We need a three-axis servo take-out robot for injection moulding machines of 80 to 350 tons. Our customers still have an operator opening the guard for every shot. The robot reaches into the open mould from above, takes the part, carries it along the machine, turns it face down and sets it on a belt. Strokes: 1,800 mm along, 770 mm in and out, 1,050 mm up and down, at 2, 1.5 and 3 m/s. The wrist turns 90 degrees. It carries 5 kg including the gripper, with the centre of gravity up to 150 mm off the tool face. Plan for three shifts, a cycle of about 10 s and halls at 40 °C.

It bolts to the fixed platen with eight M12: two rows 284 mm apart, four per row at 44 mm pitch. Some machines have four M20 threads instead, 360 x 90 mm, and need the robot 200 mm higher. Keep it within 2,900 mm long, 1,900 mm wide and 1,700 mm above its mounting face. With the arm up, nothing of the wrist may come lower than 150 mm above that face, even while turning. The robot itself has to stay under 250 kg, for the customers' hoists. Plants have 460 V three-phase, our drives run on 200 V, and you can count on 0.48 MPa of air. The machine plug is Euromap 67. The robot stands inside a fence. A stop or a power cut must not drop the arm or the part.

We'll build 300 a year. It should sell for about $32,000, so parts and labour have to stay under $16,000. We have our own machining, sheet metal, welding, painting and assembly. Castings, forgings, profiles, plastics, gears, plating and circuit boards come from the usual outside suppliers.

## Design

**What hangs where**

I put x along the machine, y across it and z up from the mounting face. The worst load case has the carriage at the far end of its stroke, 1,772 mm from the middle of the foot, with the arm fully out. I budget 88 kg for everything that travels along, load included, and 35 kg for what travels in and out.

**A beam that must not twist**

The 35 kg hang 1,060 mm in front of the beam, so they twist it with 35 x 9.81 x 1.06 = 364 N m. An open channel is easier to drill and wire. With a 4.5 mm wall its torsion constant is only about 12,000 mm⁴, and it would turn some 0.3 rad over the free 872 mm. A closed tube of 225 x 90 x 4.5 has about 10.5 million mm⁴ and turns 0.0004 rad, or 0.4 mm at the arm. I take the tube, in S235.

In bending, a beam held only at the foot would sag 1.4 mm under 88 kg over 1,607 mm. A welded gusset out to x = -900 shortens the free length to 872 mm and the sag to 0.2 mm, taking the root as rigid. A 9.5 mm pad spreads the gusset's nose load to the tube's webs. At the foot, about 2.2 kN m over rows 284 mm apart puts 1.9 kN on each of four M12. Arm and frame add about 500 N m crosswise, or up to 1.7 kN at the outermost bolt.

The rails sit on welded pads that are milled after welding. Two size 20 rails, 144 mm apart, carry four blocks. The arm and its frame load the worst block with about 1.9 kN at rest, against a dynamic rating of 17.75 kN.

**In and out on two light members**

The arm passes between two side members, each with a size 15 rail. Their top and bottom must be 12 mm thick for the threads. With those walls the pair weighs 10.8 kg in aluminium and 31 kg in steel. The extra 20 kg would bring the travelling mass to 108 kg and, with the motor's rotor, 224 J at 2 m/s, more than the 200 J end damper takes. So they are 6063 extrusions, 45 x 86 mm, and bend 0.4 mm under the slide. Six hundred members a year use about 790 m of one profile, which suits the cost target better than milling them from bar. Only the sole and the top are milled.

**1,050 mm of lift under a low ceiling**

A one-piece column needs its top still in the guide at the bottom of the stroke. The upper guide block ends at 812 mm, so the raised column would stand at 1,862 mm, over the 1,700 limit. I use two stages. The first moves 525 mm. A belt round a pulley at each end of it, clamped to the slide on one run and to the second stage on the other, doubles the travel. One motor does both, which also serves the price. The highest point is then a cable chain at 1,530 mm.

**Three drives**

All three use a 3,000 rpm servo, a 5:1 planetary reducer and an AT5 belt 30 mm wide.

- Traverse: 750 W and 40 teeth give 40 mm a motor turn, so 2 m/s, with 357 N rated and 1,060 N peak. With the rotor the mass is 92 kg. Two moves at 4.3 m/s² in a 10 s cycle need 171 N rms before friction. With friction and harder moves I allow 240 N.
- Crosswise: 400 W and 30 teeth give 1.5 m/s, 253 N rated and 756 N peak, or 20 m/s² on 35 kg and the rotor. Four moves a cycle at 6 m/s² need about 100 N rms before friction.
- Lift: 750 W and 30 teeth give 1.5 m/s at the first stage and 3 m/s at the wrist. With 7 kg in the first stage and 11 kg in the second, load included, the belt holds (7 + 2 x 11) x 9.81 = 284 N. Four strokes a cycle, with the first stage accelerating at 6 m/s², bring that to about 324 N rms, against 476 N rated. The motor's 3.8 N m brake holds 796 N at the belt.

On traverse and lift the belt is open and fixed at both ends, and two rollers wrap it round the pulley. A circulating loop would need a return run along the beam. Belt tension is about half the peak thrust: 550, 380 and 700 N a strand. Twice that stays below the reducers' radial limits of 2,400, 1,400 and 2,400 N.

**The wrist**

A fourth servo would add a motor, an amplifier and cables, and every kilogram at the wrist costs the lift belt 19.6 N. Air is cheaper and lighter. At rest the load asks 49 N x 0.195 m = 9.6 N m. While the lift accelerates the wrist upward at 12 m/s², it asks 21 N m. A 40 mm cylinder on my shortest leverage of 24 mm gives 14.5 N m, which is too little. A 50 mm bore gives 22.6 N m lifting and 20.3 N m turning down. Shock absorbers rated at 9 J end each swing, against an estimated 7 J.

**Making 300 a year**

The drive brackets and the carriage and slide plates are milled from 6061 without tooling. Boxes, trays and covers are laser-cut and bent. The hood is vacuum-formed ABS in two halves: its moulds cost far less than injection moulds, and 300 sets would not repay the latter. It needs draft and a trimmed edge. The two telescope stages are extruded as well. Motors, reducers, guides, belts, chains and valves are bought.

**Power, air and stops**

The amplifiers and two braking resistors ride on the carriage under the hood, with a fan. That costs 4.5 kg of travelling mass, but only a power cable, a cable for data and 24 V, an earth lead and an air hose then run through the long chain. Mains, 24 V supply, safety controller and the Euromap 67 relays sit in a fixed box behind the root. A 3 kVA transformer makes 200 V from 460 V for a load of about 2 kW.

A stop brakes all axes under power. Half a second later the contactors open and the traverse and lift brakes set. The grip valves have two coils and stay where they are without current.

**Putting it together, and getting back in**

The beam is welded, milled and painted, then gets rails, blocks and the fixed box. The carriage follows with both side members, whose dowel holes are reamed together with the carriage plate's. Both carriage drives are screwed down from above and lift out once their belts are unclamped. The telescope is built on the bench and lowered into the slide. Wrist, trays, the carriage's electrics, chains and covers come last. The hood's rear half swings up on hinges. Two M12 threads in the side members take eye bolts for the hoist.

**Check against the brief**

- Strokes and 90 degree turn: met, drawn with 2 x 900, 770 and 2 x 525 mm and 0 to 90 degrees.
- Speeds of 2, 1.5 and 3 m/s: met at 3,000 rpm.
- 5 kg at 150 mm: met for lifting it by the wrist, 22.6 N m against 9.6. While the lift accelerates the wrist upward at 12 m/s², the load asks 21 N m, so holding it upright is tight and to be tested at the lowest air pressure. So is the absorbers' energy.
- 10 s cycle over three shifts: the moves take 2.7 + 3.1 + 2.4 = 8.2 s, which leaves 1.8 s for gripping and setting down. Motors met by calculation. Belt and guide life to be tested.
- Size: met, 2,571 x 1,703 x 1,530 mm against 2,900 x 1,900 x 1,700.
- Wrist at least 150 mm up: met. The tool plate's corner swings down to 183 mm.
- Under 250 kg: estimated at 220 kg without transformer and pedestal, to be weighed.
- Platen bolts: met, rows 284 mm apart at 44 mm pitch, with 1.9 + 1.7 = 3.6 kN at rest on the worst M12 against about 40 kN of preload in grade 8.8. A separate 200 mm pedestal fits the M20 pattern.
- 460 V supply: met, 5.9 A at 200 V is 2.0 kVA of the transformer's 3. 0.48 MPa air: not shown. Holding the load upright at 12 m/s² takes 0.45 MPa at the cylinder before friction, so the drop through filters and hose has to be worked out.
- Euromap 67 and stop behaviour: designed in, to be tested.
- Arm held if a belt breaks: missed, see below.
- 40 °C: to be tested with the hood shut.
- $16,000: not costed, parts and labour still have to be added up. Extruded members, formed hood, one lift motor and air wrist serve it.

Weak spots, all but the last to settle before release:

- The lift dampers take 72 J each, and a coasting run-down brings about 70 J. If the motor still pushed at its peak, it would be about 90 J, so both need larger dampers.
- With the full load, about 20 m/s² crosswise with the tool face down, or 13 m/s² upward with it upright, pushes the wrist off its stop. The drives can reach both, so the controller and the amplifiers' stop ramps must keep to 10 m/s² crosswise and 12 m/s² at the wrist. The model doesn't have that limit yet: its 0.2 s stop means 3 / 0.2 = 15 m/s² at the wrist. At 12 m/s² the lift stops from full speed in 3 / 12 = 0.25 s, before its brake sets. In a power cut the brake sets at once: (796 - 284) N on 7 + 4 x 11 kg and the rotor's 7 kg bring about 9 m/s² at the first stage and 18 at the wrist, so an upright load can still dip. It asks 5 x (9.81 + 18) x 0.195 = 27 N m, and more with the dynamic brake, so the wrist needs a larger bore or a longer lever.
- The traverse load is 21 times its rotor's inertia, so that servo needs careful tuning.
- The traverse damper takes 200 J against 184 J coasting. If the motor still pushed at its peak, it would see about 205 J, which calls for a higher-rated one.
- The lift brake acts through the belt. If a belt breaks, the arm falls to its damper or buffer. With the lift belt gone, a fall from the top brings 284 N x 0.525 m = 149 J, about twice what the damper takes, so before release both stages need a hold that doesn't depend on the belts. The model has no such hold yet. At rest it must carry 284 N at the first stage and 11 x 9.81 = 108 N at the second. To stop a falling arm with 12 m/s² at the wrist, it needs 284 + (7 + 4 x 11) x 6 = 590 N and 108 + 11 x 12 = 240 N. It must bite by itself when a belt or the power goes. Still to be worked out are a catch or rail clamp for each stage that opens at 0.48 MPa, its room beside the guide blocks, its valve and air line, what tells it that a belt has gone, and how far the arm drops before it bites.
- The belts run open, so the robot depends on its fence.

design.py (build123d, millimetres) builds the pieces and their assembly, and ends with product, the parts list, where each made piece names the folder of its shop programs. Part 1 of 5:

FILE: design.py
"""Three-axis servo take-out robot for injection moulding machines: traverse beam, crosswise frame, telescopic arm, air wrist.

x runs along the beam toward its root, the crosswise frame points to -y, and z = 0 is the root's mounting face.
Pieces that are used in several places have their own origin. The others are drawn about the origin of their link:
the middle of the root's foot for the beam, and the point of the floor under the carriage's middle for all that travels.
"""

import math
from collections import namedtuple
from functools import cache
from itertools import product as grid

from build123d import *


# ---------------------------------------------------------------- sizes
TRAVERSE_STROKE, CROSSWISE_STROKE, VERTICAL_STROKE, FLIP_ANGLE = 1800, 770, 1050, 90
OVERALL = (2571, 1701, 1522)
CARRIAGE_X = -460

# stock sheet and plate
GAUGE_18, GAUGE_16, GAUGE_14, GAUGE_12, GAUGE_11 = 1.21, 1.52, 1.9, 2.66, 3.04
PLATE_5, PLATE_10, PLATE_19 = 4.76, 9.53, 19.05
CHEEK_T, LEAD_IN, PRESS, AXLE_PLAY = 12, 0.5, 0.01, 0.1
SEAT_STOCK, SHOULDER_W, SOLE_STOCK, SEAT_RISE = 2, 4, 1, 0.5  # rail seats are milled out of the extrusions and leave a shoulder
FORMED_WALL, DRAFT, TRIM = 3, 3, 10

# beam and root
BEAM_MID, BEAM_L, BEAM_W, BEAM_WALL, BEAM_R = -872, 2450, 225, 4.5, 8
BEAM_Z0, BEAM_Z1 = 420, 510
ROOT_L, ROOT_W, FOOT_T, ROOT_RECESS = 330, 184, 18, 50
GUSSET_X, GUSSET_Z0, GUSSET_Z1, WELD_LAND = -900, 108, 345, 7
NOSE_PAD_L, NOSE_PAD_Z = 180, BEAM_Z0 - PLATE_10
ROOT_HOLES = [(40, 320), (90, 265), (130, 265)]  # for accessories
FOOT_BOLTS = list(grid((-142, 142), (-66, -22, 22, 66)))  # M12 into the platen or the pedestal
RAIL_Y, PAD_W, PAD_T, PAD_SHOULDER, BEAM_RAIL_L = 72, 35, 12, 2, 2380
RAIL_Z = BEAM_Z1 + PAD_T - PAD_SHOULDER
END_PAD, END_PAD_W, END_PAD_TOP = (1065, 1190), 90, BEAM_Z1 + PLATE_10  # from the beam's middle
POST_AT, POST_T, POST_W, POST_H, ANCHOR_AT = 1167, 20, 70, 57, 1080
POST_TOE_L, POST_TOE_H = 30, 26  # the toes lie low between anchor and rails
CAP_R, CAP_Z, CAP_SKIRT, CAP_HALF = 55, 463, 36, 119
CAP_AT = OVERALL[0] / 2 - CAP_R
DOG_XS, DOG_Y, DOG_L, DOG_W, DOG_H = (170, -200, -1500, -1930), -102, 44, 14, 14
ZONE_CAM_XS, ZONE_CAM_Y, ZONE_CAM_W, ZONE_CAM_H = (-2020, -900), 100, 12, 6  # under its switch for as long as the arm is outside the machine
SHELF_X0, SHELF_Y, SHELF_Z = -2100, 265, 425
BOX_X0, BOX_X1, BOX_SPLIT, BOX_Y0, BOX_Y1, BOX_Z0, BOX_Z1 = -470, 275, -320, 118, 258, 155, 440
REGULATOR_Y, REGULATOR_Z, REGULATOR_W = 45, 215, 53
MAIN_SWITCH_Y, MAIN_SWITCH_Z, MAIN_SWITCH_W, MAIN_SWITCH_L, MAIN_SWITCH_NECK = 152, 275, 36, 42, 22

PEDESTAL, PEDESTAL_H, PEDESTAL_BASE, PEDESTAL_TUBE = Pos(-1465, -470, 0), 200, (440, 180), (250, 150, 6)
TRANSFORMER, TRANSFORMER_SIZE = Pos(-1050, -440, 0), (320, 320, 350)
PENDANT, PENDANT_SIZE = Pos(-330, 335, 0), (230, 160, 45)
COIL, COIL_R, MACHINE_PLUG, PLUG_SIZE = Pos(-560, 120, 0), 120, Pos(-800, 230, 0), (82, 57, 60)
INTERFACE_D, INTERFACE_M, INTERFACE_Z = 12, 20, 196  # the machine's cable, 6 x 0.75 + 21 x 0.25 mm2, its gland and its run in the box

# The robot works inside a fence, so its belts run open.
# toothed belts, AT5 with high-flex steel cords, which may bend backward over a diameter of 40
BELT_PITCH, BELT_T, BELT_W, TOOTH_H, DOUBLING_W = 5, 1.5, 30, 1.2, 16
PULLEY_40, PULLEY_30, PULLEY_W, GEAR_RATIO = 62.5, 46.5, 34, 5  # outside diameters of 40 and 30 teeth
# Belts are set to 550 N a strand on the traverse, 380 crosswise and 700 on the lift: twice that is within their reducers' radial loads.
ROLLER_D, ROLLER_W, ROLLER_GAP, ROLLER_SPREAD = 40, 36, 40, 24
CLAMP_L, CLAMP_W, CLAMP_T, ANCHOR_L, ANCHOR_T, ANCHOR_SLOT = 40, 50, 8, 70, 12, 55
CLAMP_HOLES = list(grid((8, 32), (-19.5, 19.5)))
SPLICE_L, SPLICE_HOLES = 60, list(grid((8, 30, 52), (-19.5, 19.5)))  # both ends of the crosswise belt, six teeth each

Damper = namedtuple("Damper", "d h m stud stroke joules")
LARGE_DAMPER, LIFT_DAMPER, SMALL_DAMPER = Damper(45, 45, 10, 16, 20, 200), Damper(32, 32, 6, 10, 14, 72), Damper(28, 26, 6, 10, 12, 45)
BUFFER_D, BUFFER_H, OVERRUN, LIFT_OVERRUN = 16, 12, 2, 1

# carriage
CARRIAGE_HALF, CARRIAGE_Y0, CARRIAGE_Y1, CARRIAGE_Z0, CARRIAGE_Z1, BLOCK_X = 253, -115, 125, 550, 574, 205
NOTCH_X, NOTCH_HALF, CARRIAGE_DAMPER_Z = CARRIAGE_HALF - LARGE_DAMPER.h, POST_W / 2 + 3, 564
CHEEK_FOOT, CHEEK_FOOT_H, CROSS_FOOT_L, CROSS_FOOT_T = 76, 22, 28, 10
TRAVERSE_BELT_Z, TRAVERSE_PULLEY_Z, WINDOW_HALF = END_PAD_TOP + ANCHOR_T, 665, 46
BEARER_X, BEARER_W, BEARER_Y0, DECK_Z, DECK_HALF = 95, 20, 40, 615, 262
DECK_TOP = DECK_Z + PLATE_5
HOOD_Y0, HOOD_SEAM, HOOD_Y1, HOOD_Z0, HOOD_SHOULDER, HOOD_Z1 = 40, 245, 420, 595, 830, 928
HOOD_HALF, HOOD_FOOT_HALF, HOOD_TOP_HALF, HOOD_BROW = 297, 288, 208, 20
HOOD_MOUTH, HOOD_NOTCH, STAY_X, STAY_W = (225, 745), (168, 640), 246, 32
PANEL_HALF, PANEL_ZS, PANEL_DEPTH, PANEL_SLOPE = 262, (613, 772), 2, 25  # sunk into the front and rear of the hood
PANEL_Y0, PANEL_Y1 = HOOD_Y0 + PANEL_DEPTH, HOOD_Y1 - PANEL_DEPTH
HINGE_X, HINGE_SIZE, STRAP_Z, STRAP_W, STRAP_HOLES = 135, (40, 44, 3), 735, 20, (-125, -80, 45)
HATCH_XS, HATCH_Z, HATCH_SIZE, WINDOW_X = (110, -105), 705, (84, 88), 176
HATCH_BOSS_D, HATCH_BOSS_L = 12, 10
FAN_X, FAN_Y, FAN_W = -40, 140, 92

# crosswise frame
MEMBER_X, MEMBER_W, MEMBER_TOP, MEMBER_Y0, MEMBER_Y1, MEMBER_FLANGE, MEMBER_WEB = 145, 45, 660, -1203, 115, 12, 3.5
CROSS_RAIL_L, CROSS_RAIL_MID, STOP_SIZE, LIFTING_Y = 1030, -643, (30, 32, 45), -72
TRAY_X, TRAY_TOP, TRAY_Y1, TIP_Y = 265, 678, -85, HOOD_Y1 - OVERALL[1]
CROSS_BELT_X, CROSS_BELT_Z, CROSS_PULLEY_Y, CROSS_IDLER_Y, CROSS_CLAMP_Y = -95, 617, -73, -1152, -342
FORK_WALL, FORK_BACK, FORK_GAP, BOSS_X, BOSS_D = 7, 14, 6, 40, 20
CROSS_CHAIN_X = 215

# slide
SLIDE_Z0, SLIDE_Z1, SLIDE_Y0, SLIDE_SHOULDER, SLIDE_Y1, SLIDE_BLOCK_YS = 684, 696, -436, -366, -150, (-335, -185)
LIFT_Y, LIFT_Z, LIFT_CHEEK_FRONT, LIFT_CHEEK_TOP, MOUTH_Y = -389, 762, SLIDE_Y0 + 2, 803, -328
UPRIGHT_T, UPRIGHT_Y0, UPRIGHT_Y1, UPRIGHT_SHOULDER, GUSSET_YS = 16, -326, -230, 3, (-318, -238)
VALVE_X0, VALVE_X1, VALVE_Y0, VALVE_Y1, VALVE_TOP = 164.5, 252, -292, -158, 857
JUNCTION, JUNCTION_SIZE = Pos(-170, -258, SLIDE_Z1), (90, 70, 100)

# telescope
COLUMN_X, STAGE_W = -30, 50
STAGE1_Y0, STAGE1_Y1, STAGE1_Z0, STAGE1_Z1, STAGE_CAP_T, STAGE_FOOT_T = -310, -240, 562, 1379, 12, 16
GUIDE_Y, GUIDE_RAIL_L, GUIDE_RAIL_MID, GUIDE_BLOCK_ZS = -292, 780, 965, (624, 784)
REAR_RAIL_L, REAR_RAIL_MID, REAR_BLOCK_ZS = 720, 970, (1178, 1288)
DOUBLING_Y, DOUBLING_GAP, DOUBLING_ZS, DOUBLING_WEB, SLOT_DEPTH = -262, 24, (600, 1341), 5, 74
JAW_W, JAW_H, JAW_T, SLIDE_JAW_Z, STAGE_JAW_Z, LIFT_ANCHOR_ZS = 34, 30, 4, 716, 1233, (646, 1341)
TENSION_GAP, TENSION_TRAVEL, WASHER_T, ARM_T, ARM_H, ARM_UP_Z, SWITCH_GAP = 10, 6, 1.6, 12, 70, 1410, 2
STAGE2_Y0, STAGE2_Y1, STAGE2_Z0, STAGE2_Z1, TUBE_WINDOW_ZS = -216, -166, 436, 1335, (560, 1080)
STAGE2_Y, STAGE2_SIDE, STAGE2_WALL = (STAGE2_Y0 + STAGE2_Y1) / 2, 8, 3

# wrist
WRIST_GAP, WRIST_CHEEK_T, WRIST_HEAD_H, PIVOT_Y, PIVOT_Z, LEVER = 68, 6, 20, -216, 250, 24  # the lever is 24 back and 24 down: 34 long
# compact cylinder to ISO 21287, bore 50, with 1 mm of its stroke to spare at each end
CYLINDER_BORE, CYLINDER_STROKE, CYLINDER_W, CYLINDER_L, CYLINDER_HOLES, ROD_D, ROD_OUT, PISTON_L = 50, 50, 65.5, 95, 46.5, 16, 8, 19
PISTON_AT, EYE_REACH, EYE_D, PIN_D = 49, 30, 28, 10
TRUNNION_D, BUSH_D, TRUNNION_T, TRUNNION_RIB, TRUNNION_RIB_W = 8, 10, 16, 4, 28  # plate and rib leave 6 of metal round each pin
TRUNNION_SEAT = TRUNNION_D - 2 * PRESS  # the pins hold by their press fit alone
FLIP_W, FLIP_R, FLIP_PAD, LEVER_W, FLIP_SLOT, FORK_ROOT, TOOL_PLATE = WRIST_GAP - 2, 20, 35, 35, 19, 9.5, (80, 100, 10)
# a shock absorber ends each swing, and its threaded body sets the angle: 7 J with the rated load and the cylinder's push
ABSORBER_M, ABSORBER_L, ABSORBER_STROKE, ABSORBER_X, ABSORBER_ARM, CHEEK_REACH, ABSORBER_LUG = 12, 52, 8, 27, 32, 30, (18, 16)
COUPLER_X, COUPLER_Z, TOOL_SOCKET_X = 54, STAGE2_Z0 + 6, 26

Guide = namedtuple("Guide", "name rail_w rail_h sink_d sink_h rail_m block_w block_l height skirt along across m kg_per_m block_grams")
GUIDE_20 = Guide("linear guide HGH20CA", 20, 17.5, 9.5, 8.5, 5, 44, 77.5, 30, 4.6, 36, 32, 5, 2.21, 300)
GUIDE_15 = Guide("linear guide EGH15CA", 15, 12.5, 7.5, 5.3, 4, 34, 56.8, 24, 4.5, 26, 26, 4, 1.25, 150)
RAIL_PITCH, RAIL_END = 60, 20

# motors, and reducers with the usual round flanges of size 70 and 90
Servo = namedtuple("Servo", "square spigot circle shaft length cap gear_d gear_l gear_spigot gear_circle gear_m out shoulder end end_m key hub_m radial")
SERVO_400 = Servo(60, 50, 70, 14, 100, 24, 70, 80, 52, 62, 5, 16, 8, 36, 5, 5, 5, 1400)
SERVO_750 = Servo(80, 70, 90, 19, 155, 45, 90, 98, 68, 80, 6, 22, 10, 46, 8, 6, 6, 2400)
MOTOR_FLANGE, MOTOR_SHAFT_L, SPIGOT_L, GEAR_SPIGOT_L, PULLEY_AT, HUB_SCREW_AT, HUB_SLIT, END_WASHER_D = 8, 30, 3, 5, 15, 14, 1.5, 30

# cable chains: width, height, link pitch, bend radius, the fixed and the moving run, and the side of each end plate (1: outside the bow)
Chain = namedtuple("Chain", "w h pitch r runs sides")
TRAVERSE_CHAIN = Chain(60, 28, 42, 81, (290, 670), (1, 1))
CROSS_CHAIN = Chain(45, 25, 30, (SLIDE_Z1 - CARRIAGE_Z1) / 2, (60, 420), (1, -1))
LARGE_CHAIN = Chain(45, 25, 30, 55, (545, 67), (1, 1))
SMALL_CHAIN = Chain(26, 15, 20, 42, (680, 30), (1, 1))
CHAIN_WALL, CHAIN_PLATE, TRAVERSE_CHAIN_Y, SMALL_CHAIN_Y = 1.5, 30, 205, -200

# boards and switchgear
Board = namedtuple("Board", "l w holes")
INTERLOCK_CARD = Board(200, 150, list(grid((-94, 0, 94), (-69, 12, 69))))
MOTION_CARD = Board(150, 100, list(grid((-70, 0, 70), (-45, 45))))
BOARD_T, STANDOFF_L = 1.6, 12
INTERLOCK_SOCKETS = {"supply": (-78, 64), "safety inputs": (-44, 64), "safety outputs": (-15, 64), "link": (50, 64), "pendant": (-66, 30),
                     "machine contacts": (-47, -58), "machine signals": (62, -64), "machine safety": (-32, 30)}
MOTION_SOCKETS = {"link": (-42, 38), "amplifiers": (22, 38), "fan": (52, 38), "slide": (-52, -38), "switches": (-24, -38), "valves": (34, -38)}
SOCKET_H, CLINCH_HOLE, LUG_T, LUG_L = 9, 5.4, 0.8, 16

# ---------------------------------------------------------------- features
UP, DOWN, RIGHT, LEFT, BACK, FRONT = (0, 0, 1), (0, 0, -1), (1, 0, 0), (-1, 0, 0), (0, 1, 0), (0, -1, 0)
CUT, KEEP = Mode.SUBTRACT, Mode.INTERSECT
STANDING = (Align.CENTER, Align.CENTER, Align.MIN)
PITCH = {3: 0.5, 4: 0.7, 5: 0.8, 6: 1, 8: 1.25, 10: 1.5, 12: 1.75}
CLEAR = {2.9: 3.4, 3: 3.4, 4: 4.5, 5: 5.5, 6: 6.6, 8: 9, 12: 13.5}
SINK = {4: 8, 5: 9.5, 6: 11, 8: 14.5}
LOCK_WASHERS, WAVE_WASHER = {4: (4.3, 7, 0.5), 8: (8.4, 13, 0.8)}, (4.3, 9, 0.5)  # bore, outside and height: DIN 9250 S and DIN 137
Screws = namedtuple("Screws", "standard m length grip places")


def both(size, about=0):
    return (about - size, about + size)


def frame(origin, z, x=None):
    return Plane(origin, x_dir=x, z_dir=z).location


def spots(way, *coordinates):
    """Places at every combination of the given x, y and z, each facing that way."""
    return [frame(p, way) for p in grid(*(c if isinstance(c, (tuple, list, range)) else [c] for c in coordinates))]


def on(frames, places):
    return [f * p for f in frames for p in places]


def outline(corners):
    """A face through corners (u, v) or (u, v, radius)."""
    ends, arcs = [], []
    for before, corner, after in zip(corners[-1:] + corners[:-1], corners, corners[1:] + corners[:1]):
        p = Vector(*corner[:2])
        if len(corner) < 3 or corner[2] <= 0:
            ends.append((p, p))
            continue
        a, b = (Vector(*before[:2]) - p).normalized(), (Vector(*after[:2]) - p).normalized()
        half = math.radians(a.get_angle(b)) / 2
        reach = corner[2] / math.tan(half)
        ends.append((p + a * reach, p + b * reach))
        arcs.append(Edge.make_three_point_arc(ends[-1][0], p + (a + b).normalized() * corner[2] * (1 / math.sin(half) - 1), ends[-1][1]))
    lines = [Edge.make_line(a[1], b[0]) for a, b in zip(ends, ends[1:] + ends[:1]) if (a[1] - b[0]).length > 1e-6]
    return Face(Wire(lines + arcs))


def shifted(corners, by, closed=True):
    """The corners of a path moved to its left; their radii follow."""
    points, moved = [Vector(*c[:2]) for c in corners], []
    for i, p in enumerate(points):
        a = (p - points[i - 1]).normalized() if closed or i else (points[1] - p).normalized()
        b = (points[(i + 1) % len(points)] - p).normalized() if closed or i < len(points) - 1 else a
        q = p + Vector(-a.Y - b.Y, a.X + b.X) * (by / (1 + a.dot(b)))
        moved.append((q.X, q.Y, corners[i][2] - math.copysign(1, a.cross(b).Z) * by) if len(corners[i]) > 2 else (q.X, q.Y))
    return moved


def folded(path, t):
    """The section of a sheet that lies to the left of the path, bent at its corners with an inside radius of t."""
    points = [Vector(*p) for p in path]
    bends = [(*p, 2 * t if (b - a).cross(c - b).Z > 0 else t) for p, a, b, c in zip(path[1:], points, points[1:], points[2:])]
    skin = [path[0], *bends, path[-1]]
    return skin + shifted(skin, t, closed=False)[::-1]


def rectangle(us, vs, r=0):
    return [(us[0], vs[0], r), (us[1], vs[0], r), (us[1], vs[1], r), (us[0], vs[1], r)]


def prism(axis, corners, span, mode=Mode.ADD):
    """Extrudes an outline along an axis; its corners give the other two coordinates in the order x, y, z."""
    plane, way = {"x": (Plane.YZ, RIGHT), "y": (Plane.XZ, BACK), "z": (Plane.XY, UP)}[axis]
    sketch = outline(corners) if isinstance(corners, list) else corners
    extrude(Pos(Vector(way) * span[0]) * plane.location * sketch, span[1] - span[0], dir=way, mode=mode)


def block(xs, ys, zs, r=0, mode=Mode.ADD):
    prism("z", rectangle(xs, ys, r), zs, mode)


def rod(d, zs, places=(Pos(),), mode=Mode.ADD):
    with Locations(*[p * Pos(0, 0, zs[0]) for p in places]):
        Cylinder(d / 2, zs[1] - zs[0], align=STANDING, mode=mode)


def drill(d, depth, places):
    rod(d, (-depth, 0), places, CUT)


def lathe(profile, place=Pos(), mode=Mode.ADD):
    """Revolves an outline of (radius, z) about the place's z axis."""
    revolve(place * Plane.XZ.location * outline(profile), Axis(place), mode=mode)


def seat(d, depth, place):
    """A bore with a lead-in chamfer."""
    lathe([(0, 0), (d / 2 + LEAD_IN, 0), (d / 2, -LEAD_IN), (d / 2, -depth), (0, -depth)], place, CUT)


def clearance(screws, sink=0):
    """Clearance holes through what the screws clamp; sink: the depth of a counterbore above the head's seat."""
    drill(CLEAR[screws.m], screws.grip, screws.places)
    if sink:
        rod(SINK[screws.m], (0, sink), screws.places, CUT)
    if screws.standard == "ISO10642":
        with Locations(*[p * Rot(180, 0, 0) for p in screws.places]):
            Cone(1.12 * screws.m, 0.5 * screws.m, 0.62 * screws.m, align=STANDING, mode=CUT)


def tapped(screws, through=0):
    """The screws' threads: through a wall of that thickness, or blind with room for the tap."""
    pitch, mouths = PITCH[screws.m], [p * Pos(0, 0, -screws.grip) for p in screws.places]
    depth = through or math.ceil(screws.length - screws.grip + 2 * pitch)
    drill(screws.m, depth, mouths)
    if not through:
        drill(screws.m - pitch, depth + math.ceil(2 * pitch), mouths)


def clinch_holes(screws, t):
    """Thin sheet is not tapped: it takes a self-clinching nut."""
    drill(CLINCH_HOLE, t, [p * Pos(0, 0, -screws.grip) for p in screws.places])


def cap_screws(m, length, grip, places):
    return Screws("ISO4762", m, length, grip, places)


def button_screws(m, length, grip, places):
    return Screws("ISO7380", m, length, grip, places)


def sunk_screws(m, length, grip, places):
    return Screws("ISO10642", m, length, grip, places)


def carried(screws, frames):
    return screws._replace(places=on(frames, screws.places))


def rail_screws(guide, length):
    gaps = (length - 2 * RAIL_END) // RAIL_PITCH
    xs = [(k - gaps / 2) * RAIL_PITCH for k in range(gaps + 1)]
    return cap_screws(guide.rail_m, 16, guide.rail_h - guide.sink_h, spots(UP, xs, 0, guide.rail_h - guide.sink_h))


def block_screws(guide, length):
    grip = length - 5
    return cap_screws(guide.m, length, grip, spots(UP, both(guide.along / 2), both(guide.across / 2), guide.height + grip))


def on_circle(d, z, way=UP):
    return spots(way, both(d / math.sqrt(8)), both(d / math.sqrt(8)), z)


def reducer_screws(servo):
    grip = GEAR_SPIGOT_L + 1.5
    return cap_screws(servo.gear_m, 16, grip, on_circle(servo.gear_circle, grip))


def pulley_screw(servo):
    return cap_screws(servo.end_m, 2 * servo.end_m + (4 if servo.end_m > 5 else 6), GAUGE_11 + 1, spots(UP, 0, 0, servo.end + 1 + GAUGE_11))


def studs(damper, places):
    return cap_screws(damper.m, damper.stud, 0, places)


def board_screws(card):
    return Screws("ISO7045", 3, 6, BOARD_T, [Pos(x, y, BOARD_T) for x, y in card.holes])


def standoffs(card, place):
    return [place * Pos(x, y, -STANDOFF_L) for x, y in card.holes]


def motor_screws(servo):
    return cap_screws(5, 16, MOTOR_FLANGE, on_circle(servo.circle, -servo.gear_l - MOTOR_FLANGE, DOWN))


def axle_screws(gap, wall, length):
    return sunk_screws(5, length, wall, spots(UP, 0, 0, gap / 2 + wall) + spots(DOWN, 0, 0, -gap / 2 - wall))


def chain_screws(chain, end, length, grip=CHAIN_WALL):
    """The two screws of a chain's fixed (0) or moving (1) end plate."""
    out = (2 * end - 1) * chain.sides[end]
    z = (2 * end - 1) * chain.r + out * (chain.h / 2 - CHAIN_WALL)
    return button_screws(4, length, grip, spots((0, 0, -out), chain.runs[end] + CHAIN_PLATE * 2 / 3, both(chain.w / 4), z))


def over_seam(xs, ys, lift):
    """Places on the hood's two halves, which fall away from their seam by the draft."""
    return [Rot(-math.copysign(DRAFT, y), 0, 0) * Pos(x, y, lift) for x, y in grid(xs, ys)]


def ear_screws(size, length):
    return cap_screws(4, length, 3, spots(UP, 0, both(size[1] / 2 + 7), 3))


# ---------------------------------------------------------------- places and screwed joints: beam
BEAM_ENDS = [Pos(BEAM_MID, 0, 0), Pos(BEAM_MID, 0, 0) * Rot(0, 0, 180)]
BEAM_RAILS = on(BEAM_ENDS, [Pos(0, RAIL_Y, RAIL_Z)])
BEAM_RAIL_SCREWS = carried(rail_screws(GUIDE_20, BEAM_RAIL_L), BEAM_RAILS)
ANCHOR = Pos(ANCHOR_AT, 0, END_PAD_TOP)
CLAMP_SCREWS = cap_screws(5, 16, CLAMP_T, [Pos(x, y, ANCHOR_T + CLAMP_T) for x, y in CLAMP_HOLES])
ANCHOR_SCREWS = cap_screws(5, 20, ANCHOR_T + 1, spots(UP, ANCHOR_SLOT, both(CLAMP_HOLES[1][1]), ANCHOR_T + 1))
TENSION_SCREW = cap_screws(6, 50, POST_AT + POST_T - ANCHOR_AT - ANCHOR_L, spots(RIGHT, POST_AT + POST_T - ANCHOR_AT, 0, ANCHOR_T / 2))
POST_SCREWS = cap_screws(8, 65, POST_H, spots(UP, POST_AT + POST_T / 2, both(24), END_PAD_TOP + POST_H))
POST_TOE_SCREWS = cap_screws(8, 25, POST_TOE_H - 9, spots(UP, POST_AT - POST_TOE_L + 10, both(35.5), END_PAD_TOP + POST_TOE_H - 9))
CAP = Pos(CAP_AT, 0, CAP_Z)
CAP_BLOCK_YS, CAP_BLOCK_H = both(60), 20
CAP_SCREWS = Screws("TAPPING", 4.2, 19, BEAM_WALL, spots(DOWN, BEAM_L / 2 - 22, CAP_BLOCK_YS, BEAM_Z0))
DOG_SCREWS = cap_screws(4, 14, 9, spots(UP, both(8), 0, 9))
BEAM_DOGS = [Pos(x, DOG_Y, BEAM_Z1) for x in DOG_XS]
ZONE_CAM_SCREWS = sunk_screws(4, 10, ZONE_CAM_H, spots(UP, range(ZONE_CAM_XS[0] + 20, ZONE_CAM_XS[1], 270), ZONE_CAM_Y, BEAM_Z1 + ZONE_CAM_H))
SHELF_SCREWS = button_screws(4, 8, GAUGE_14, spots(BACK, range(SHELF_X0 + 65, BOX_X0, 300), BEAM_W / 2 + GAUGE_14, SHELF_Z + 40))
TRAVERSE_BOW = frame((-1350, TRAVERSE_CHAIN_Y, SHELF_Z + TRAVERSE_CHAIN.h / 2 + TRAVERSE_CHAIN.r), UP, RIGHT)
SHELF_CHAIN_SCREWS = carried(chain_screws(TRAVERSE_CHAIN, 0, 6), [TRAVERSE_BOW])
BOX_WALL = BOX_Y0 + GAUGE_14
BOX_SCREWS = cap_screws(5, 35, BOX_WALL - ROOT_W / 2, spots(BACK, 85, BOX_WALL, (185, 400)) + spots(BACK, -425, BOX_WALL, (245, 400)))
COVER_XS = (BOX_X0 + 25, BOX_SPLIT - 25, BOX_SPLIT + 25, BOX_X1 - 25)
COVER_SCREWS = button_screws(4, 6, GAUGE_18, spots(BACK, COVER_XS, BOX_Y1, BOX_Z0 + 15) + spots(UP, COVER_XS, BOX_Y0 + 15, BOX_Z1))
MAINS_GLAND, PENDANT_GLAND, INTERFACE_GLAND = spots(DOWN, (200, 40, -60), 195, BOX_Z0)
GLANDS = [MAINS_GLAND, PENDANT_GLAND]
FENCE_SOCKET, SOCKET_HOLE = frame((-150, 215, BOX_Z0), DOWN), 12.2
MAIN_SWITCH = frame((BOX_X1 - GAUGE_14, MAIN_SWITCH_Y, MAIN_SWITCH_Z), RIGHT, BACK)
BREAKER, FILTER, CONTACTOR, SUPPLY, SAFETY = (75, 110, 70), (60, 120, 50), (45, 85, 90), (95, 130, 40), (45, 100, 100)
BREAKER_AT, FILTER_AT, CONTACTOR_1, CONTACTOR_2, SUPPLY_AT, SAFETY_AT = (frame((x, BOX_WALL, 300), BACK, LEFT) for x in (185, 112, 52, 2, -75, -152))
SWITCHGEAR_SCREWS = cap_screws(4, 8, 3, [p for size, f in ((BREAKER, BREAKER_AT), (FILTER, FILTER_AT), (CONTACTOR, CONTACTOR_1), (CONTACTOR, CONTACTOR_2), (SUPPLY, SUPPLY_AT), (SAFETY, SAFETY_AT))
                                         for p in on([f], ear_screws(size, 8).places)])
INTERLOCK_BOARD = frame((-285, BOX_Y0 + STANDOFF_L, 300), BACK, LEFT)
REGULATOR = Pos(BOX_X1 + PLATE_5 + REGULATOR_W / 2, REGULATOR_Y, REGULATOR_Z)
REGULATOR_SCREWS = cap_screws(5, 12, PLATE_5, spots(LEFT, BOX_X1, both(16, REGULATOR_Y), REGULATOR_Z))
REGULATOR_PLATE_SCREWS = button_screws(4, 10, PLATE_5, spots(RIGHT, BOX_X1 + PLATE_5, (140, 170), REGULATOR_Z))
AIR_HOLE, LOOM_Y, LOOM_Z = (222, 415), TRAVERSE_CHAIN_Y, SHELF_Z + 6
GROMMET, GROMMET_HOLE = spots(RIGHT, BOX_X1, *AIR_HOLE), 14
LOOM_NOTCH = frame((BOX_X0, LOOM_Y, SHELF_Z - 1), UP, RIGHT)
# earth points, each bare of paint
CHASSIS_STUDS = [frame((x, BOX_Y0, z), BACK, way) for x, z, way in ((150, 195, RIGHT), (-400, 285, DOWN), (-400, 335, UP))]
COVER_STUDS = [frame((x, BOX_Y1, 220), FRONT, way) for x, way in ((BOX_SPLIT + 40, LEFT), (BOX_X0 + 30, RIGHT))]
BEAM_EARTH = button_screws(4, 6, LUG_T, [frame((BOX_X0 - 60, BEAM_W / 2 + LUG_T, BEAM_Z1 - 19), BACK, RIGHT)])

# ---------------------------------------------------------------- carriage and crosswise frame
CARRIAGE = Pos(CARRIAGE_X, 0, 0)
CARRIAGE_BLOCKS = [Pos(x, y, RAIL_Z) for x, y in grid(both(BLOCK_X), both(RAIL_Y))]
CARRIAGE_BLOCK_SCREWS = carried(block_screws(GUIDE_20, 20), CARRIAGE_BLOCKS)
CARRIAGE_DAMPERS = studs(LARGE_DAMPER, spots(LEFT, -NOTCH_X, 0, CARRIAGE_DAMPER_Z) + spots(RIGHT, NOTCH_X, 0, CARRIAGE_DAMPER_Z))
CHEEK_OUT = ROLLER_GAP / 2 + CHEEK_T
ROLLER_RISE = BELT_T + ROLLER_D / 2
TRAVERSE_DRIVE = frame((0, CHEEK_OUT, TRAVERSE_PULLEY_Z), FRONT, RIGHT)
TRAVERSE_ROLLERS = spots(BACK, both(ROLLER_SPREAD), 0, TRAVERSE_BELT_Z + ROLLER_RISE)
ROLLER_SCREWS = axle_screws(ROLLER_GAP, CHEEK_T, 25)
# both drives are screwed down from above, and lift out once their belts are unclamped
TRAVERSE_CHEEK_SCREWS = cap_screws(6, 40, CHEEK_FOOT_H, spots(UP, both(CHEEK_FOOT - 10), both(CHEEK_OUT - CHEEK_T / 2), CARRIAGE_Z1 + CHEEK_FOOT_H))
CROSS_DRIVE = frame((CROSS_BELT_X + CHEEK_OUT, CROSS_PULLEY_Y, CROSS_BELT_Z), LEFT, FRONT)
CROSS_BRACKET_SCREWS = cap_screws(6, 25, CROSS_FOOT_T, spots(UP, CROSS_BELT_X + 3, both(33, CROSS_PULLEY_Y), CARRIAGE_Z1 + CROSS_FOOT_T))
MEMBER_SCREWS = cap_screws(8, 25, 14, spots(DOWN, both(MEMBER_X), (-100, -40, 40, 100), CARRIAGE_Z1 - 14))
MEMBER_DOWELS = spots(UP, both(MEMBER_X), both(70), CARRIAGE_Z1 - 12)
LIFTING_THREADS = spots(UP, both(MEMBER_X), LIFTING_Y, MEMBER_TOP)  # M12 for two eye bolts, over the centre of gravity with the carriage braked 625 from the root
BEARER_SCREWS = cap_screws(8, 45, 31, spots(UP, both(BEARER_X), (55, 108), CARRIAGE_Z1 + 31))
DECK_SCREWS = sunk_screws(5, 16, PLATE_5, spots(UP, both(BEARER_X), (135, 255, 395), DECK_TOP))
DECK_CHAIN_SCREWS = carried(chain_screws(TRAVERSE_CHAIN, 1, 6), [CARRIAGE.inverse() * TRAVERSE_BOW])
DECK_HOLE_X, DECK_HOLE = -140, (56, 64, 12)
DECK_EARTH = button_screws(4, 6, LUG_T, [frame((-222, 290, DECK_TOP + LUG_T), UP, FRONT)])
AMPLIFIER_400, AMPLIFIER_750, RESISTOR = (45, 115, 150), (70, 115, 150), (40, 115, 22)
AMPLIFIER_X, AMPLIFIER_Y, AMPLIFIER_Z, RESISTOR_Z, RESISTOR_X = DECK_DEVICES = [Pos(x, 335, DECK_TOP) for x in (-160, -70, 80, 148, 198)]
AMPLIFIER_SCREWS = carried(ear_screws(AMPLIFIER_400, 8), DECK_DEVICES)
MOTION_BOARD = Pos(140, 190, DECK_Z + STANDOFF_L)
HOOD_STAYS = [Pos(x, PANEL_Y0 + FORMED_WALL, DECK_TOP) for x in both(STAY_X)] + [Pos(x, PANEL_Y1 - FORMED_WALL, DECK_TOP) * Rot(0, 0, 180) for x in both(STAY_X)]
STAY_SCREWS = cap_screws(4, 10, PLATE_5, spots(UP, 0, (25, 50), PLATE_5))
HOOD_SCREWS = button_screws(4, 8, FORMED_WALL, spots(FRONT, 0, -FORMED_WALL, (25, 130)))
HATCHES = [frame((x, PANEL_Y1, HATCH_Z), BACK, LEFT) for x in HATCH_XS]
HATCH_SCREWS = Screws("TAPPING", 2.9, 13, GAUGE_18 + FORMED_WALL, spots(UP, 0, both(HATCH_SIZE[1] / 2 - 6), GAUGE_18))
FAN = Pos(FAN_X, HOOD_SEAM, HOOD_Z1) * Rot(DRAFT, 0, 0) * Pos(0, FAN_Y - HOOD_SEAM, -FORMED_WALL)
FAN_SCREWS = button_screws(4, 12, FORMED_WALL, spots(UP, both(41), both(41), FORMED_WALL))
HOOD_LOW = HOOD_Z0 - 30
HOOD_LEAN = (HOOD_HALF - HOOD_FOOT_HALF) / (HOOD_SHOULDER - HOOD_LOW)
HINGES = [Pos(x, HOOD_SEAM, HOOD_Z1) for x in both(HINGE_X)]
HINGE_SCREWS = HATCH_SCREWS._replace(grip=HINGE_SIZE[2] + FORMED_WALL, places=over_seam(both(12), both(14), HINGE_SIZE[2]))
STRAPS = [frame((side * (HOOD_FOOT_HALF + HOOD_LEAN * (STRAP_Z - HOOD_LOW)), HOOD_SEAM, STRAP_Z), (side, 0, -HOOD_LEAN), (-HOOD_LEAN, 0, -side)) for side in (-1, 1)]
STRAP_SCREWS = button_screws(4, 8, FORMED_WALL, over_seam([0], STRAP_HOLES, 0))
TRAVERSE_SWITCHES = [*(Pos(x, DOG_Y - 2, BEAM_Z1 + DOG_H + SWITCH_GAP) for x in both(BLOCK_X)), Pos(-BLOCK_X + 18, ZONE_CAM_Y + 3, BEAM_Z1 + ZONE_CAM_H + SWITCH_GAP)]
CROSS_RAILS = [frame((x, CROSS_RAIL_MID, MEMBER_TOP), UP, BACK) for x in both(MEMBER_X)]
CROSS_RAIL_SCREWS = carried(rail_screws(GUIDE_15, CROSS_RAIL_L), CROSS_RAILS)
STOP_REACH = OVERRUN + SMALL_DAMPER.h + STOP_SIZE[0] / 2
STOPS = [frame((x, y, MEMBER_TOP), UP, way) for x in both(MEMBER_X) for y, way in ((SLIDE_SHOULDER - CROSSWISE_STROKE - STOP_REACH, BACK), (SLIDE_Y1 + STOP_REACH, FRONT))]
STOP_SCREWS = cap_screws(6, 55, STOP_SIZE[2], spots(UP, STOP_SIZE[0] / 2 - 7, both(10), STOP_SIZE[2]))
STOP_DAMPER = studs(SMALL_DAMPER, spots(RIGHT, STOP_SIZE[0] / 2, 0, SLIDE_Z1 - 4 - MEMBER_TOP))
CROSS_DOGS = [frame((-MEMBER_X - MEMBER_W / 2, y, MEMBER_TOP - MEMBER_FLANGE / 2), LEFT, BACK) for y in (-195, -1005)]
TIP_FACE = MEMBER_Y0 - CHEEK_T
TIP_SCREWS = cap_screws(5, 25, CHEEK_T, spots(FRONT, [x for m in both(MEMBER_X) for x in both(12, m)], TIP_FACE, (CARRIAGE_Z1 + 7, MEMBER_TOP - 6)))
CROSS_IDLER = frame((CROSS_BELT_X, CROSS_IDLER_Y, CROSS_BELT_Z), RIGHT, BACK)
IDLER_SCREWS = axle_screws(ROLLER_GAP, FORK_WALL, 20)
FORK_SCREWS = cap_screws(6, 30, CHEEK_T + FORK_GAP, spots(FRONT, both(12, CROSS_BELT_X), TIP_FACE, CROSS_BELT_Z))
BOSS_SCREWS = Screws("TAPPING", 4.2, 25, CHEEK_T, spots(BACK, both(BOSS_X), MEMBER_Y0, CROSS_BELT_Z + 8))
TRAY_SCREWS = button_screws(4, 10, GAUGE_16, spots(DOWN, both(MEMBER_X + 10), range(MEMBER_Y0 + 53, CARRIAGE_Y0, 250), CARRIAGE_Z1 - GAUGE_16))
CROSS_BOWS = [frame((x, -750, CARRIAGE_Z1 + CROSS_CHAIN.h / 2 + CROSS_CHAIN.r), UP, BACK) for x in both(CROSS_CHAIN_X)]
TRAY_CHAIN_SCREWS = carried(chain_screws(CROSS_CHAIN, 0, 10, CHAIN_WALL + GAUGE_16), CROSS_BOWS)
LINE_FILTER = frame((TRAY_X - 28, -205, CARRIAGE_Z1), UP, RIGHT)
LINE_FILTER_SCREWS = button_screws(4, 10, GAUGE_16, spots(DOWN, 0, both(30), -GAUGE_16))

# ---------------------------------------------------------------- slide
SLIDE_T = SLIDE_Z1 - SLIDE_Z0
SLIDE_BLOCKS = [frame((x, y, MEMBER_TOP), UP, BACK) for x, y in grid(both(MEMBER_X), SLIDE_BLOCK_YS)]
SLIDE_BLOCK_SCREWS = carried(block_screws(GUIDE_15, 12), SLIDE_BLOCKS)
CROSS_JAW = frame((CROSS_BELT_X, CROSS_CLAMP_Y, CROSS_BELT_Z + PULLEY_30 / 2 - ANCHOR_T), UP, BACK)
CROSS_LUG_H = SLIDE_Z0 - CROSS_BELT_Z - PULLEY_30 / 2
CROSS_CLAMP_SCREWS = cap_screws(5, 65, CROSS_LUG_H + SLIDE_T, [Pos(x, y, ANCHOR_T + CROSS_LUG_H + SLIDE_T) for x, y in SPLICE_HOLES])
CROSS_SWITCH = Pos(-MEMBER_X - MEMBER_W / 2 - 8, -208, MEMBER_TOP + (DOG_W - MEMBER_FLANGE) / 2 + SWITCH_GAP)
LIFT_BELT_Y = STAGE1_Y0 - ANCHOR_T
LIFT_DRIVE = frame((COLUMN_X + CHEEK_OUT, LIFT_Y, LIFT_Z), LEFT, FRONT)
LIFT_ROLLERS = spots(RIGHT, COLUMN_X, LIFT_BELT_Y - ROLLER_RISE, both(ROLLER_SPREAD, LIFT_Z))
LIFT_CHEEK_SCREWS = cap_screws(6, 25, SLIDE_T, spots(DOWN, both(CHEEK_OUT - CHEEK_T / 2, COLUMN_X), (-415, -345), SLIDE_Z0))
STAGE_LEFT, STAGE_RIGHT = both(STAGE_W / 2, COLUMN_X)
UPRIGHT_X0 = STAGE_RIGHT + GUIDE_15.height
UPRIGHT_X1 = UPRIGHT_X0 + UPRIGHT_T
UPRIGHT_Z0, UPRIGHT_Z1 = STAGE1_Z0 + LIFT_OVERRUN + LIFT_DAMPER.h, STAGE1_Z1 - VERTICAL_STROKE / 2 - LIFT_OVERRUN - LIFT_DAMPER.h
GUIDE_BLOCKS = [frame((STAGE_RIGHT, GUIDE_Y, z), RIGHT, UP) for z in GUIDE_BLOCK_ZS]
GUIDE_BLOCK_SCREWS = carried(block_screws(GUIDE_15, 16), GUIDE_BLOCKS)
UPRIGHT_SCREWS = cap_screws(6, 25, 9, spots(LEFT, UPRIGHT_X1 - 9, GUSSET_YS, (730, 800)))
GUSSET_DOWELS = spots(RIGHT, UPRIGHT_X1, GUSSET_YS, 765)  # with the blocks' shoulder they set the column plumb
GUSSET_SCREWS = cap_screws(6, 25, SLIDE_T, spots(DOWN, (70, 102), GUSSET_YS, SLIDE_Z0))
UPRIGHT_DAMPERS = studs(LIFT_DAMPER, spots(UP, UPRIGHT_X0 + UPRIGHT_T / 2, GUIDE_Y, UPRIGHT_Z1) + spots(DOWN, UPRIGHT_X0 + UPRIGHT_T / 2, GUIDE_Y, UPRIGHT_Z0))
SLIDE_JAW = frame((COLUMN_X + PULLEY_40 / 2, DOUBLING_Y, SLIDE_JAW_Z), RIGHT, UP)
STAGE_JAW = frame((COLUMN_X - PULLEY_40 / 2, DOUBLING_Y, STAGE_JAW_Z), LEFT, UP)
TENSION_JAW = STAGE_JAW * Pos(-JAW_H - TENSION_GAP, 0, 0)
DOUBLING_TENSION_SCREW = cap_screws(5, 50, JAW_H + TENSION_GAP, [frame((STAGE_JAW.position.X - (ARM_T + BELT_T) / 2, DOUBLING_Y, STAGE_JAW_Z + JAW_H / 2), UP, BACK)])
SLIDE_JAW_SCREWS, STAGE_JAW_SCREWS = (cap_screws(4, length, length - JAW_T, spots(UP, both(8), both(12.5), length - JAW_T)) for length in (30, ARM_T + JAW_T))
VALVE_FOOT_SCREWS = cap_screws(4, 16, SLIDE_T, spots(DOWN, (195, 230), (VALVE_Y0 + 20, VALVE_Y1 - 20), SLIDE_Z0))
LUG_SCREW = cap_screws(4, 14, 8, spots(RIGHT, UPRIGHT_X0 + 8, DOUBLING_Y, SLIDE_JAW_Z))  # keeps the lug on the upright while the jaw is off
GUARD_SCREWS = button_screws(4, 8, GAUGE_16, spots(FRONT, COLUMN_X - CHEEK_OUT + CHEEK_T / 2, LIFT_CHEEK_FRONT - GAUGE_16, (708, 730)))
VALVE_COVER_SCREWS = button_screws(4, 6, GAUGE_18, spots(RIGHT, VALVE_X1, (VALVE_Y0 + 14, VALVE_Y1 - 14), (SLIDE_Z1 + 14, VALVE_TOP - 14)))
MANIFOLD, EJECTOR = (42, 80, 45), (24, 80, 70)
MANIFOLD_AT, EJECTOR_AT = (frame((VALVE_X0 + GAUGE_14, (VALVE_Y0 + VALVE_Y1) / 2, z), RIGHT, DOWN) for z in (755, 808))
VALVE_SCREWS = carried(ear_screws(MANIFOLD, 8), [MANIFOLD_AT, EJECTOR_AT])
SLIDE_CHAIN_SCREWS = carried(chain_screws(CROSS_CHAIN, 1, 10), CROSS_BOWS)
LARGE_BOW = frame((VALVE_X0 - LARGE_CHAIN.h / 2 - LARGE_CHAIN.r, STAGE2_Y, VALVE_TOP + LARGE_CHAIN.runs[0]), LEFT, DOWN)
VALVE_CHAIN_SCREWS = carried(chain_screws(LARGE_CHAIN, 0, 6), [LARGE_BOW])
MAST_X = STAGE_LEFT - 3.5
SMALL_BOW = frame((MAST_X - SMALL_CHAIN.h / 2 - SMALL_CHAIN.r, SMALL_CHAIN_Y, 1480), RIGHT, DOWN)
CHAIN_FOOT_X = MAST_X - SMALL_CHAIN.h - 2 * SMALL_CHAIN.r
FOOT_CHAIN_SCREWS = carried(chain_screws(SMALL_CHAIN, 0, 6), [SMALL_BOW])
CHAIN_FOOT_SCREWS = cap_screws(4, 12, PLATE_5, spots(UP, (-145, -113), SMALL_CHAIN_Y, SLIDE_Z1 + PLATE_5))
JUNCTION_SCREWS = cap_screws(4, 20, SLIDE_T, spots(DOWN, both(25), 0, -SLIDE_T))
TUBE_SLOT_Z, TUBE_SLOT, MOTOR_LEAD_Z = 714, (38, 19, 4), 843
TUBE_WAY = frame((VALVE_X0, STAGE2_Y - 7, TUBE_SLOT_Z), RIGHT, BACK)

# ---------------------------------------------------------------- telescope and wrist
GUIDE_RAIL = frame((STAGE_RIGHT, GUIDE_Y, GUIDE_RAIL_MID), RIGHT, UP)
REAR_RAIL = frame((COLUMN_X, STAGE1_Y1, REAR_RAIL_MID), BACK, UP)
GUIDE_RAIL_SCREWS = carried(rail_screws(GUIDE_15, GUIDE_RAIL_L), [GUIDE_RAIL])
REAR_RAIL_SCREWS = carried(rail_screws(GUIDE_15, REAR_RAIL_L), [REAR_RAIL])
DOUBLING_PULLEYS = spots(BACK, COLUMN_X, DOUBLING_Y, DOUBLING_ZS)
REAR_WALL = STAGE1_Y1 - DOUBLING_Y - DOUBLING_GAP / 2
DOUBLING_REAR_SCREWS = cap_screws(5, 16, REAR_WALL, spots(BACK, COLUMN_X, STAGE1_Y1, DOUBLING_ZS))
DOUBLING_FRONT_SCREWS = cap_screws(5, 12, DOUBLING_WEB, spots(FRONT, COLUMN_X, DOUBLING_Y - DOUBLING_GAP / 2 - DOUBLING_WEB, DOUBLING_ZS))
LOWER_ANCHOR, UPPER_ANCHOR = (frame((COLUMN_X, STAGE1_Y0, z), FRONT, way) for z, way in zip(LIFT_ANCHOR_ZS, (DOWN, UP)))
UPPER_CLAMP_SCREWS = CLAMP_SCREWS._replace(length=30, grip=ANCHOR_T + CLAMP_T)
CAP_HOLES = (both(19.5, COLUMN_X), -284)
LOWER_CAP_SCREWS = cap_screws(6, 30, STAGE_FOOT_T, spots(DOWN, *CAP_HOLES, STAGE1_Z0 - STAGE_FOOT_T) + spots(DOWN, COLUMN_X, STAGE1_Y1 - REAR_WALL / 2, STAGE1_Z0 - STAGE_FOOT_T))
FOOT_BUFFER = cap_screws(5, 8, 0, spots(UP, STAGE_LEFT - 10, STAGE2_Y0 - 12, STAGE1_Z0))  # the second stage lands here if its belt lets go
MAST_Z = STAGE1_Z1 + STAGE_CAP_T
UPPER_CAP_SCREWS = cap_screws(6, 30, STAGE_CAP_T + PLATE_5, spots(UP, *CAP_HOLES, MAST_Z + PLATE_5))
LIFT_TENSION_GRIP = LIFT_ANCHOR_ZS[0] - ANCHOR_L - STAGE1_Z0 + STAGE_FOOT_T
LIFT_TENSION_SCREW = cap_screws(6, 40, LIFT_TENSION_GRIP, spots(DOWN, COLUMN_X, STAGE1_Y0 - ANCHOR_T / 2, STAGE1_Z0 - STAGE_FOOT_T))
MAST_CHAIN_SCREWS = carried(chain_screws(SMALL_CHAIN, 1, 6), [SMALL_BOW])
ARM_UP_SWITCH = frame((STAGE_RIGHT - SWITCH_GAP, STAGE2_Y, ARM_UP_Z), LEFT, BACK)
REAR_BLOCKS = [frame((COLUMN_X, STAGE1_Y1, z), BACK, UP) for z in REAR_BLOCK_ZS]
REAR_BLOCK_SCREWS = carried(block_screws(GUIDE_15, 8), REAR_BLOCKS)
DOUBLING_ARM_X = COLUMN_X - PULLEY_40 / 2 - ARM_T
DOUBLING_ARM_SCREWS = cap_screws(5, 25, STAGE_LEFT - DOUBLING_ARM_X - 2, spots(LEFT, DOUBLING_ARM_X + 2, both(14, STAGE2_Y), both(ARM_H / 2 - 10, STAGE_JAW_Z)))
TENSIONER_X, TENSIONER_Z0 = DOUBLING_ARM_X + 4, STAGE1_Z0 + BUFFER_H + 2 * OVERRUN + VERTICAL_STROKE / 2
TENSIONER_SCREWS = cap_screws(6, 25, STAGE_LEFT - TENSIONER_X + WASHER_T, spots(LEFT, TENSIONER_X - WASHER_T, both(14, STAGE2_Y), (1125, 1175)))
CHAIN_BLOCK_X = VALVE_X0 - LARGE_CHAIN.h - 2 * LARGE_CHAIN.r
STAGE_CHAIN_SCREWS = carried(chain_screws(LARGE_CHAIN, 1, 45, CHAIN_WALL + CHAIN_BLOCK_X - STAGE_RIGHT), [LARGE_BOW])._replace(standard="ISO4762")
CHAIN_BLOCK_SCREWS = cap_screws(4, 35, 27, spots(RIGHT, STAGE_RIGHT + 27, both(12, STAGE2_Y), STAGE2_Z1 - 8))
COUPLER_SCREWS = cap_screws(4, 12, GAUGE_12, spots(RIGHT, STAGE_RIGHT + GAUGE_12, both(9, STAGE2_Y), COUPLER_Z + 32))
COUPLERS = spots(UP, COUPLER_X, (STAGE2_Y - 24, STAGE2_Y, STAGE2_Y + 24), COUPLER_Z + GAUGE_12)
TOOL_SOCKET = frame((TOOL_SOCKET_X, STAGE2_Y - 24, COUPLER_Z), DOWN)  # for the grippers' switches
WRIST_Z = STAGE2_Z0 - WRIST_HEAD_H
WRIST_HEAD_SCREWS = cap_screws(4, 25, 14, spots(DOWN, both((STAGE_W - STAGE2_SIDE) / 2, COLUMN_X), both(11, STAGE2_Y), STAGE2_Z0 - 14))

WRIST_OUT = both(WRIST_GAP / 2 + WRIST_CHEEK_T, COLUMN_X)
WRIST_CHEEK_SCREWS = sunk_screws(5, 16, WRIST_CHEEK_T, [p for way, x in zip((LEFT, RIGHT), WRIST_OUT) for p in spots(way, x, both(20, STAGE2_Y), WRIST_Z + WRIST_HEAD_H / 2)])
PIVOT = frame((COLUMN_X, PIVOT_Y, PIVOT_Z), RIGHT, BACK)
PIVOT_SCREWS = axle_screws(WRIST_GAP, WRIST_CHEEK_T, 16)
LEVER_PIN = Vector(COLUMN_X, PIVOT_Y + LEVER, PIVOT_Z - LEVER)
CYLINDER_FACE = -(TRUNNION_T + TRUNNION_RIB) / 2
ROD_TIP = CYLINDER_FACE + ROD_OUT + PISTON_AT
TRUNNION = LEVER_PIN + Vector(0, 0, ROD_TIP + EYE_REACH)
CYLINDER = frame(TRUNNION, DOWN, LEFT)
CYLINDER_SCREWS = cap_screws(8, 20, TRUNNION_T - 8.5, spots(UP, both(CYLINDER_HOLES / 2), both(CYLINDER_HOLES / 2), CYLINDER_FACE + TRUNNION_T - 8.5))
TRUNNION_PINS = spots(RIGHT, WRIST_GAP / 2 - 0.2, 0, 0) + spots(LEFT, 0.2 - WRIST_GAP / 2, 0, 0)
TOOL_SCREWS = cap_screws(5, 12, 4.5, spots(FRONT, both(17, COLUMN_X), PIVOT_Y - FLIP_PAD - 4.5, both(13, PIVOT_Z)))
LEVER_SCREW = Screws("ISO4026", 4, 6, -2, [frame((LEVER, -LEVER, (LEVER_W + FLIP_SLOT) / 4), (1, -1, 0)) * Pos(0, 0, PIN_D / 2 + 6)])  # in the flip block; it bears on the lever's pin
ABSORBERS = spots(DOWN, COLUMN_X - ABSORBER_X, PIVOT_Y + ABSORBER_ARM, PIVOT_Z - FLIP_PAD) + spots(FRONT, COLUMN_X + ABSORBER_X, PIVOT_Y - FLIP_PAD, PIVOT_Z + ABSORBER_ARM)  # tool face down, upright


# ---------------------------------------------------------------- made pieces: beam
def make_beam_tube():
    with BuildPart() as tube:
        section = rectangle(both(BEAM_W / 2), (BEAM_Z0, BEAM_Z1), BEAM_R)
        prism("x", section, both(BEAM_L / 2, BEAM_MID))
        prism("x", shifted(section, BEAM_WALL), both(BEAM_L / 2, BEAM_MID), CUT)
        tapped(SHELF_SCREWS, BEAM_WALL)
        tapped(BEAM_EARTH, BEAM_WALL)
        tapped(carried(DOG_SCREWS, BEAM_DOGS), BEAM_WALL)
        tapped(ZONE_CAM_SCREWS, BEAM_WALL)
        drill(CLEAR[4], BEAM_WALL, on(BEAM_ENDS, CAP_SCREWS.places))
    return tube.part


def make_rail_pad():
    """The seat is milled after welding and leaves a shoulder for the rail."""
    with BuildPart() as pad:
        inside = -PAD_W / 2
        block(both(BEAM_RAIL_L / 2), both(PAD_W / 2), (PAD_SHOULDER - PAD_T, PAD_SHOULDER))
        block(both(BEAM_RAIL_L / 2), (-GUIDE_20.rail_w / 2, -inside), (0, PAD_SHOULDER), mode=CUT)
        tapped(rail_screws(GUIDE_20, BEAM_RAIL_L), PAD_T - PAD_SHOULDER)
    return pad.part


def make_end_pad():
    with BuildPart() as pad:
        block(END_PAD, both(END_PAD_W / 2), (BEAM_Z1, END_PAD_TOP), 5)
        tapped(carried(ANCHOR_SCREWS, [ANCHOR]), PLATE_10)
        tapped(POST_SCREWS, PLATE_10)
        tapped(POST_TOE_SCREWS, PLATE_10)
    return pad.part


def make_root_foot():
    with BuildPart() as foot:
        block(both(ROOT_L / 2), both(ROOT_W / 2), (0, FOOT_T))
        drill(CLEAR[12], FOOT_T, [Pos(x, y, FOOT_T) for x, y in FOOT_BOLTS])
    return foot.part


def make_nose_pad():
    """Takes the load of the gusset's nose out to the tube's webs, past its thin floor."""
    with BuildPart() as pad:
        block(both(NOSE_PAD_L / 2, GUSSET_X), both(BEAM_W / 2 - BEAM_R), (NOSE_PAD_Z, BEAM_Z0), 12)
    return pad.part


def root_side(ys):
    end, step = ROOT_L / 2, GUSSET_X + NOSE_PAD_L / 2 + WELD_LAND
    prism("y", [(end, FOOT_T), (end, BEAM_Z0), (step, BEAM_Z0), (step, NOSE_PAD_Z, 3), (GUSSET_X, NOSE_PAD_Z), (GUSSET_X, GUSSET_Z1, 5), (-end, GUSSET_Z0, 10), (-end, FOOT_T)], ys)


def make_root_front():
    with BuildPart() as side:
        root_side((-ROOT_W / 2, PLATE_5 - ROOT_W / 2))
        drill(CLEAR[5], PLATE_5, [frame((x, -ROOT_W / 2, z), FRONT) for x, z in ROOT_HOLES])
    return side.part


def make_root_back():
    with BuildPart() as side:
        root_side((ROOT_W / 2 - PLATE_5, ROOT_W / 2))
        tapped(BOX_SCREWS, PLATE_5)
    return side.part


def make_root_wall():
    with BuildPart() as wall:
        x = ROOT_L / 2 - ROOT_RECESS
        block((x - PLATE_5, x), both(ROOT_W / 2 - PLATE_5), (FOOT_T, BEAM_Z0))
        drill(8, PLATE_5, spots(RIGHT, x, 0, BEAM_Z0 - 25))  # vent
    return wall.part


def make_root_floor():
    """Closes the gusset from below, set in from the sides' edges for the welds."""
    slope = (GUSSET_Z1 - GUSSET_Z0) / (GUSSET_X + ROOT_L / 2)
    nose, heel = GUSSET_X + WELD_LAND, ROOT_RECESS - ROOT_L / 2
    with BuildPart() as floor:
        knees = [(x, GUSSET_Z1 + WELD_LAND + slope * (x - GUSSET_X)) for x in (nose, heel)]
        prism("y", folded([(nose, NOSE_PAD_Z), *knees, (heel, FOOT_T)], PLATE_5), both(ROOT_W / 2 - PLATE_5))
    return floor.part


def make_end_post():
    """Two toes reach forward beside the anchor, so that their screws hold the damper's 17 kN on a lever of 40."""
    with BuildPart() as post:
        toe, heel, wide, gap = POST_AT - POST_TOE_L, POST_AT + POST_T, END_PAD_W / 2, CLAMP_W / 2 + 1
        half = [(heel, wide, 2), (toe, wide, 2), (toe, gap, 2), (POST_AT, gap, 10)]
        prism("z", half + [(x, -y, r) for x, y, r in half[::-1]], (END_PAD_TOP, END_PAD_TOP + POST_TOE_H))
        block((POST_AT, heel), both(POST_W / 2), (END_PAD_TOP, END_PAD_TOP + POST_H), 2)
        clearance(POST_SCREWS)
        clearance(POST_TOE_SCREWS, 9)
        clearance(carried(TENSION_SCREW, [ANCHOR]))
    return post.part


def toothed_bed(length, toothed=CLAMP_L):
    """A block whose top has grooves for the belt's teeth."""
    block((0, length), both(CLAMP_W / 2), (0, ANCHOR_T))
    for k in range(toothed // BELT_PITCH):
        block(both(1.75, (k + 0.5) * BELT_PITCH), both(BELT_W / 2 + 1), (ANCHOR_T - TOOTH_H - 0.1, ANCHOR_T), 1.7, CUT)


def belt_channel(length, width, height, belt_w):
    """A block that lies over the belt's back."""
    block(length, both(width / 2), (0, height))
    block(length, both(belt_w / 2 + 0.25), (0, BELT_T), mode=CUT)


def make_tension_anchor():
    with BuildPart() as anchor:
        toothed_bed(ANCHOR_L)
        tapped(CLAMP_SCREWS, ANCHOR_T)
        for place in ANCHOR_SCREWS.places:
            block(both(8, ANCHOR_SLOT), both(2.9, place.position.Y), (0, ANCHOR_T), 2.8, CUT)
        tapped(TENSION_SCREW._replace(length=55))
    return anchor.part


def make_fixed_anchor():
    with BuildPart() as anchor:
        toothed_bed(CLAMP_L)
        clearance(UPPER_CLAMP_SCREWS)
    return anchor.part


def make_belt_jaw():
    with BuildPart() as jaw:
        toothed_bed(SPLICE_L, SPLICE_L)
        tapped(CROSS_CLAMP_SCREWS, ANCHOR_T)
    return jaw.part


def make_belt_clamp(length=CLAMP_L, height=CLAMP_T, holes=CLAMP_HOLES):
    with BuildPart() as clamp:
        belt_channel((0, length), CLAMP_W, height, BELT_W)
        drill(CLEAR[5], height, [Pos(x, y, height) for x, y in holes])
    return clamp.part
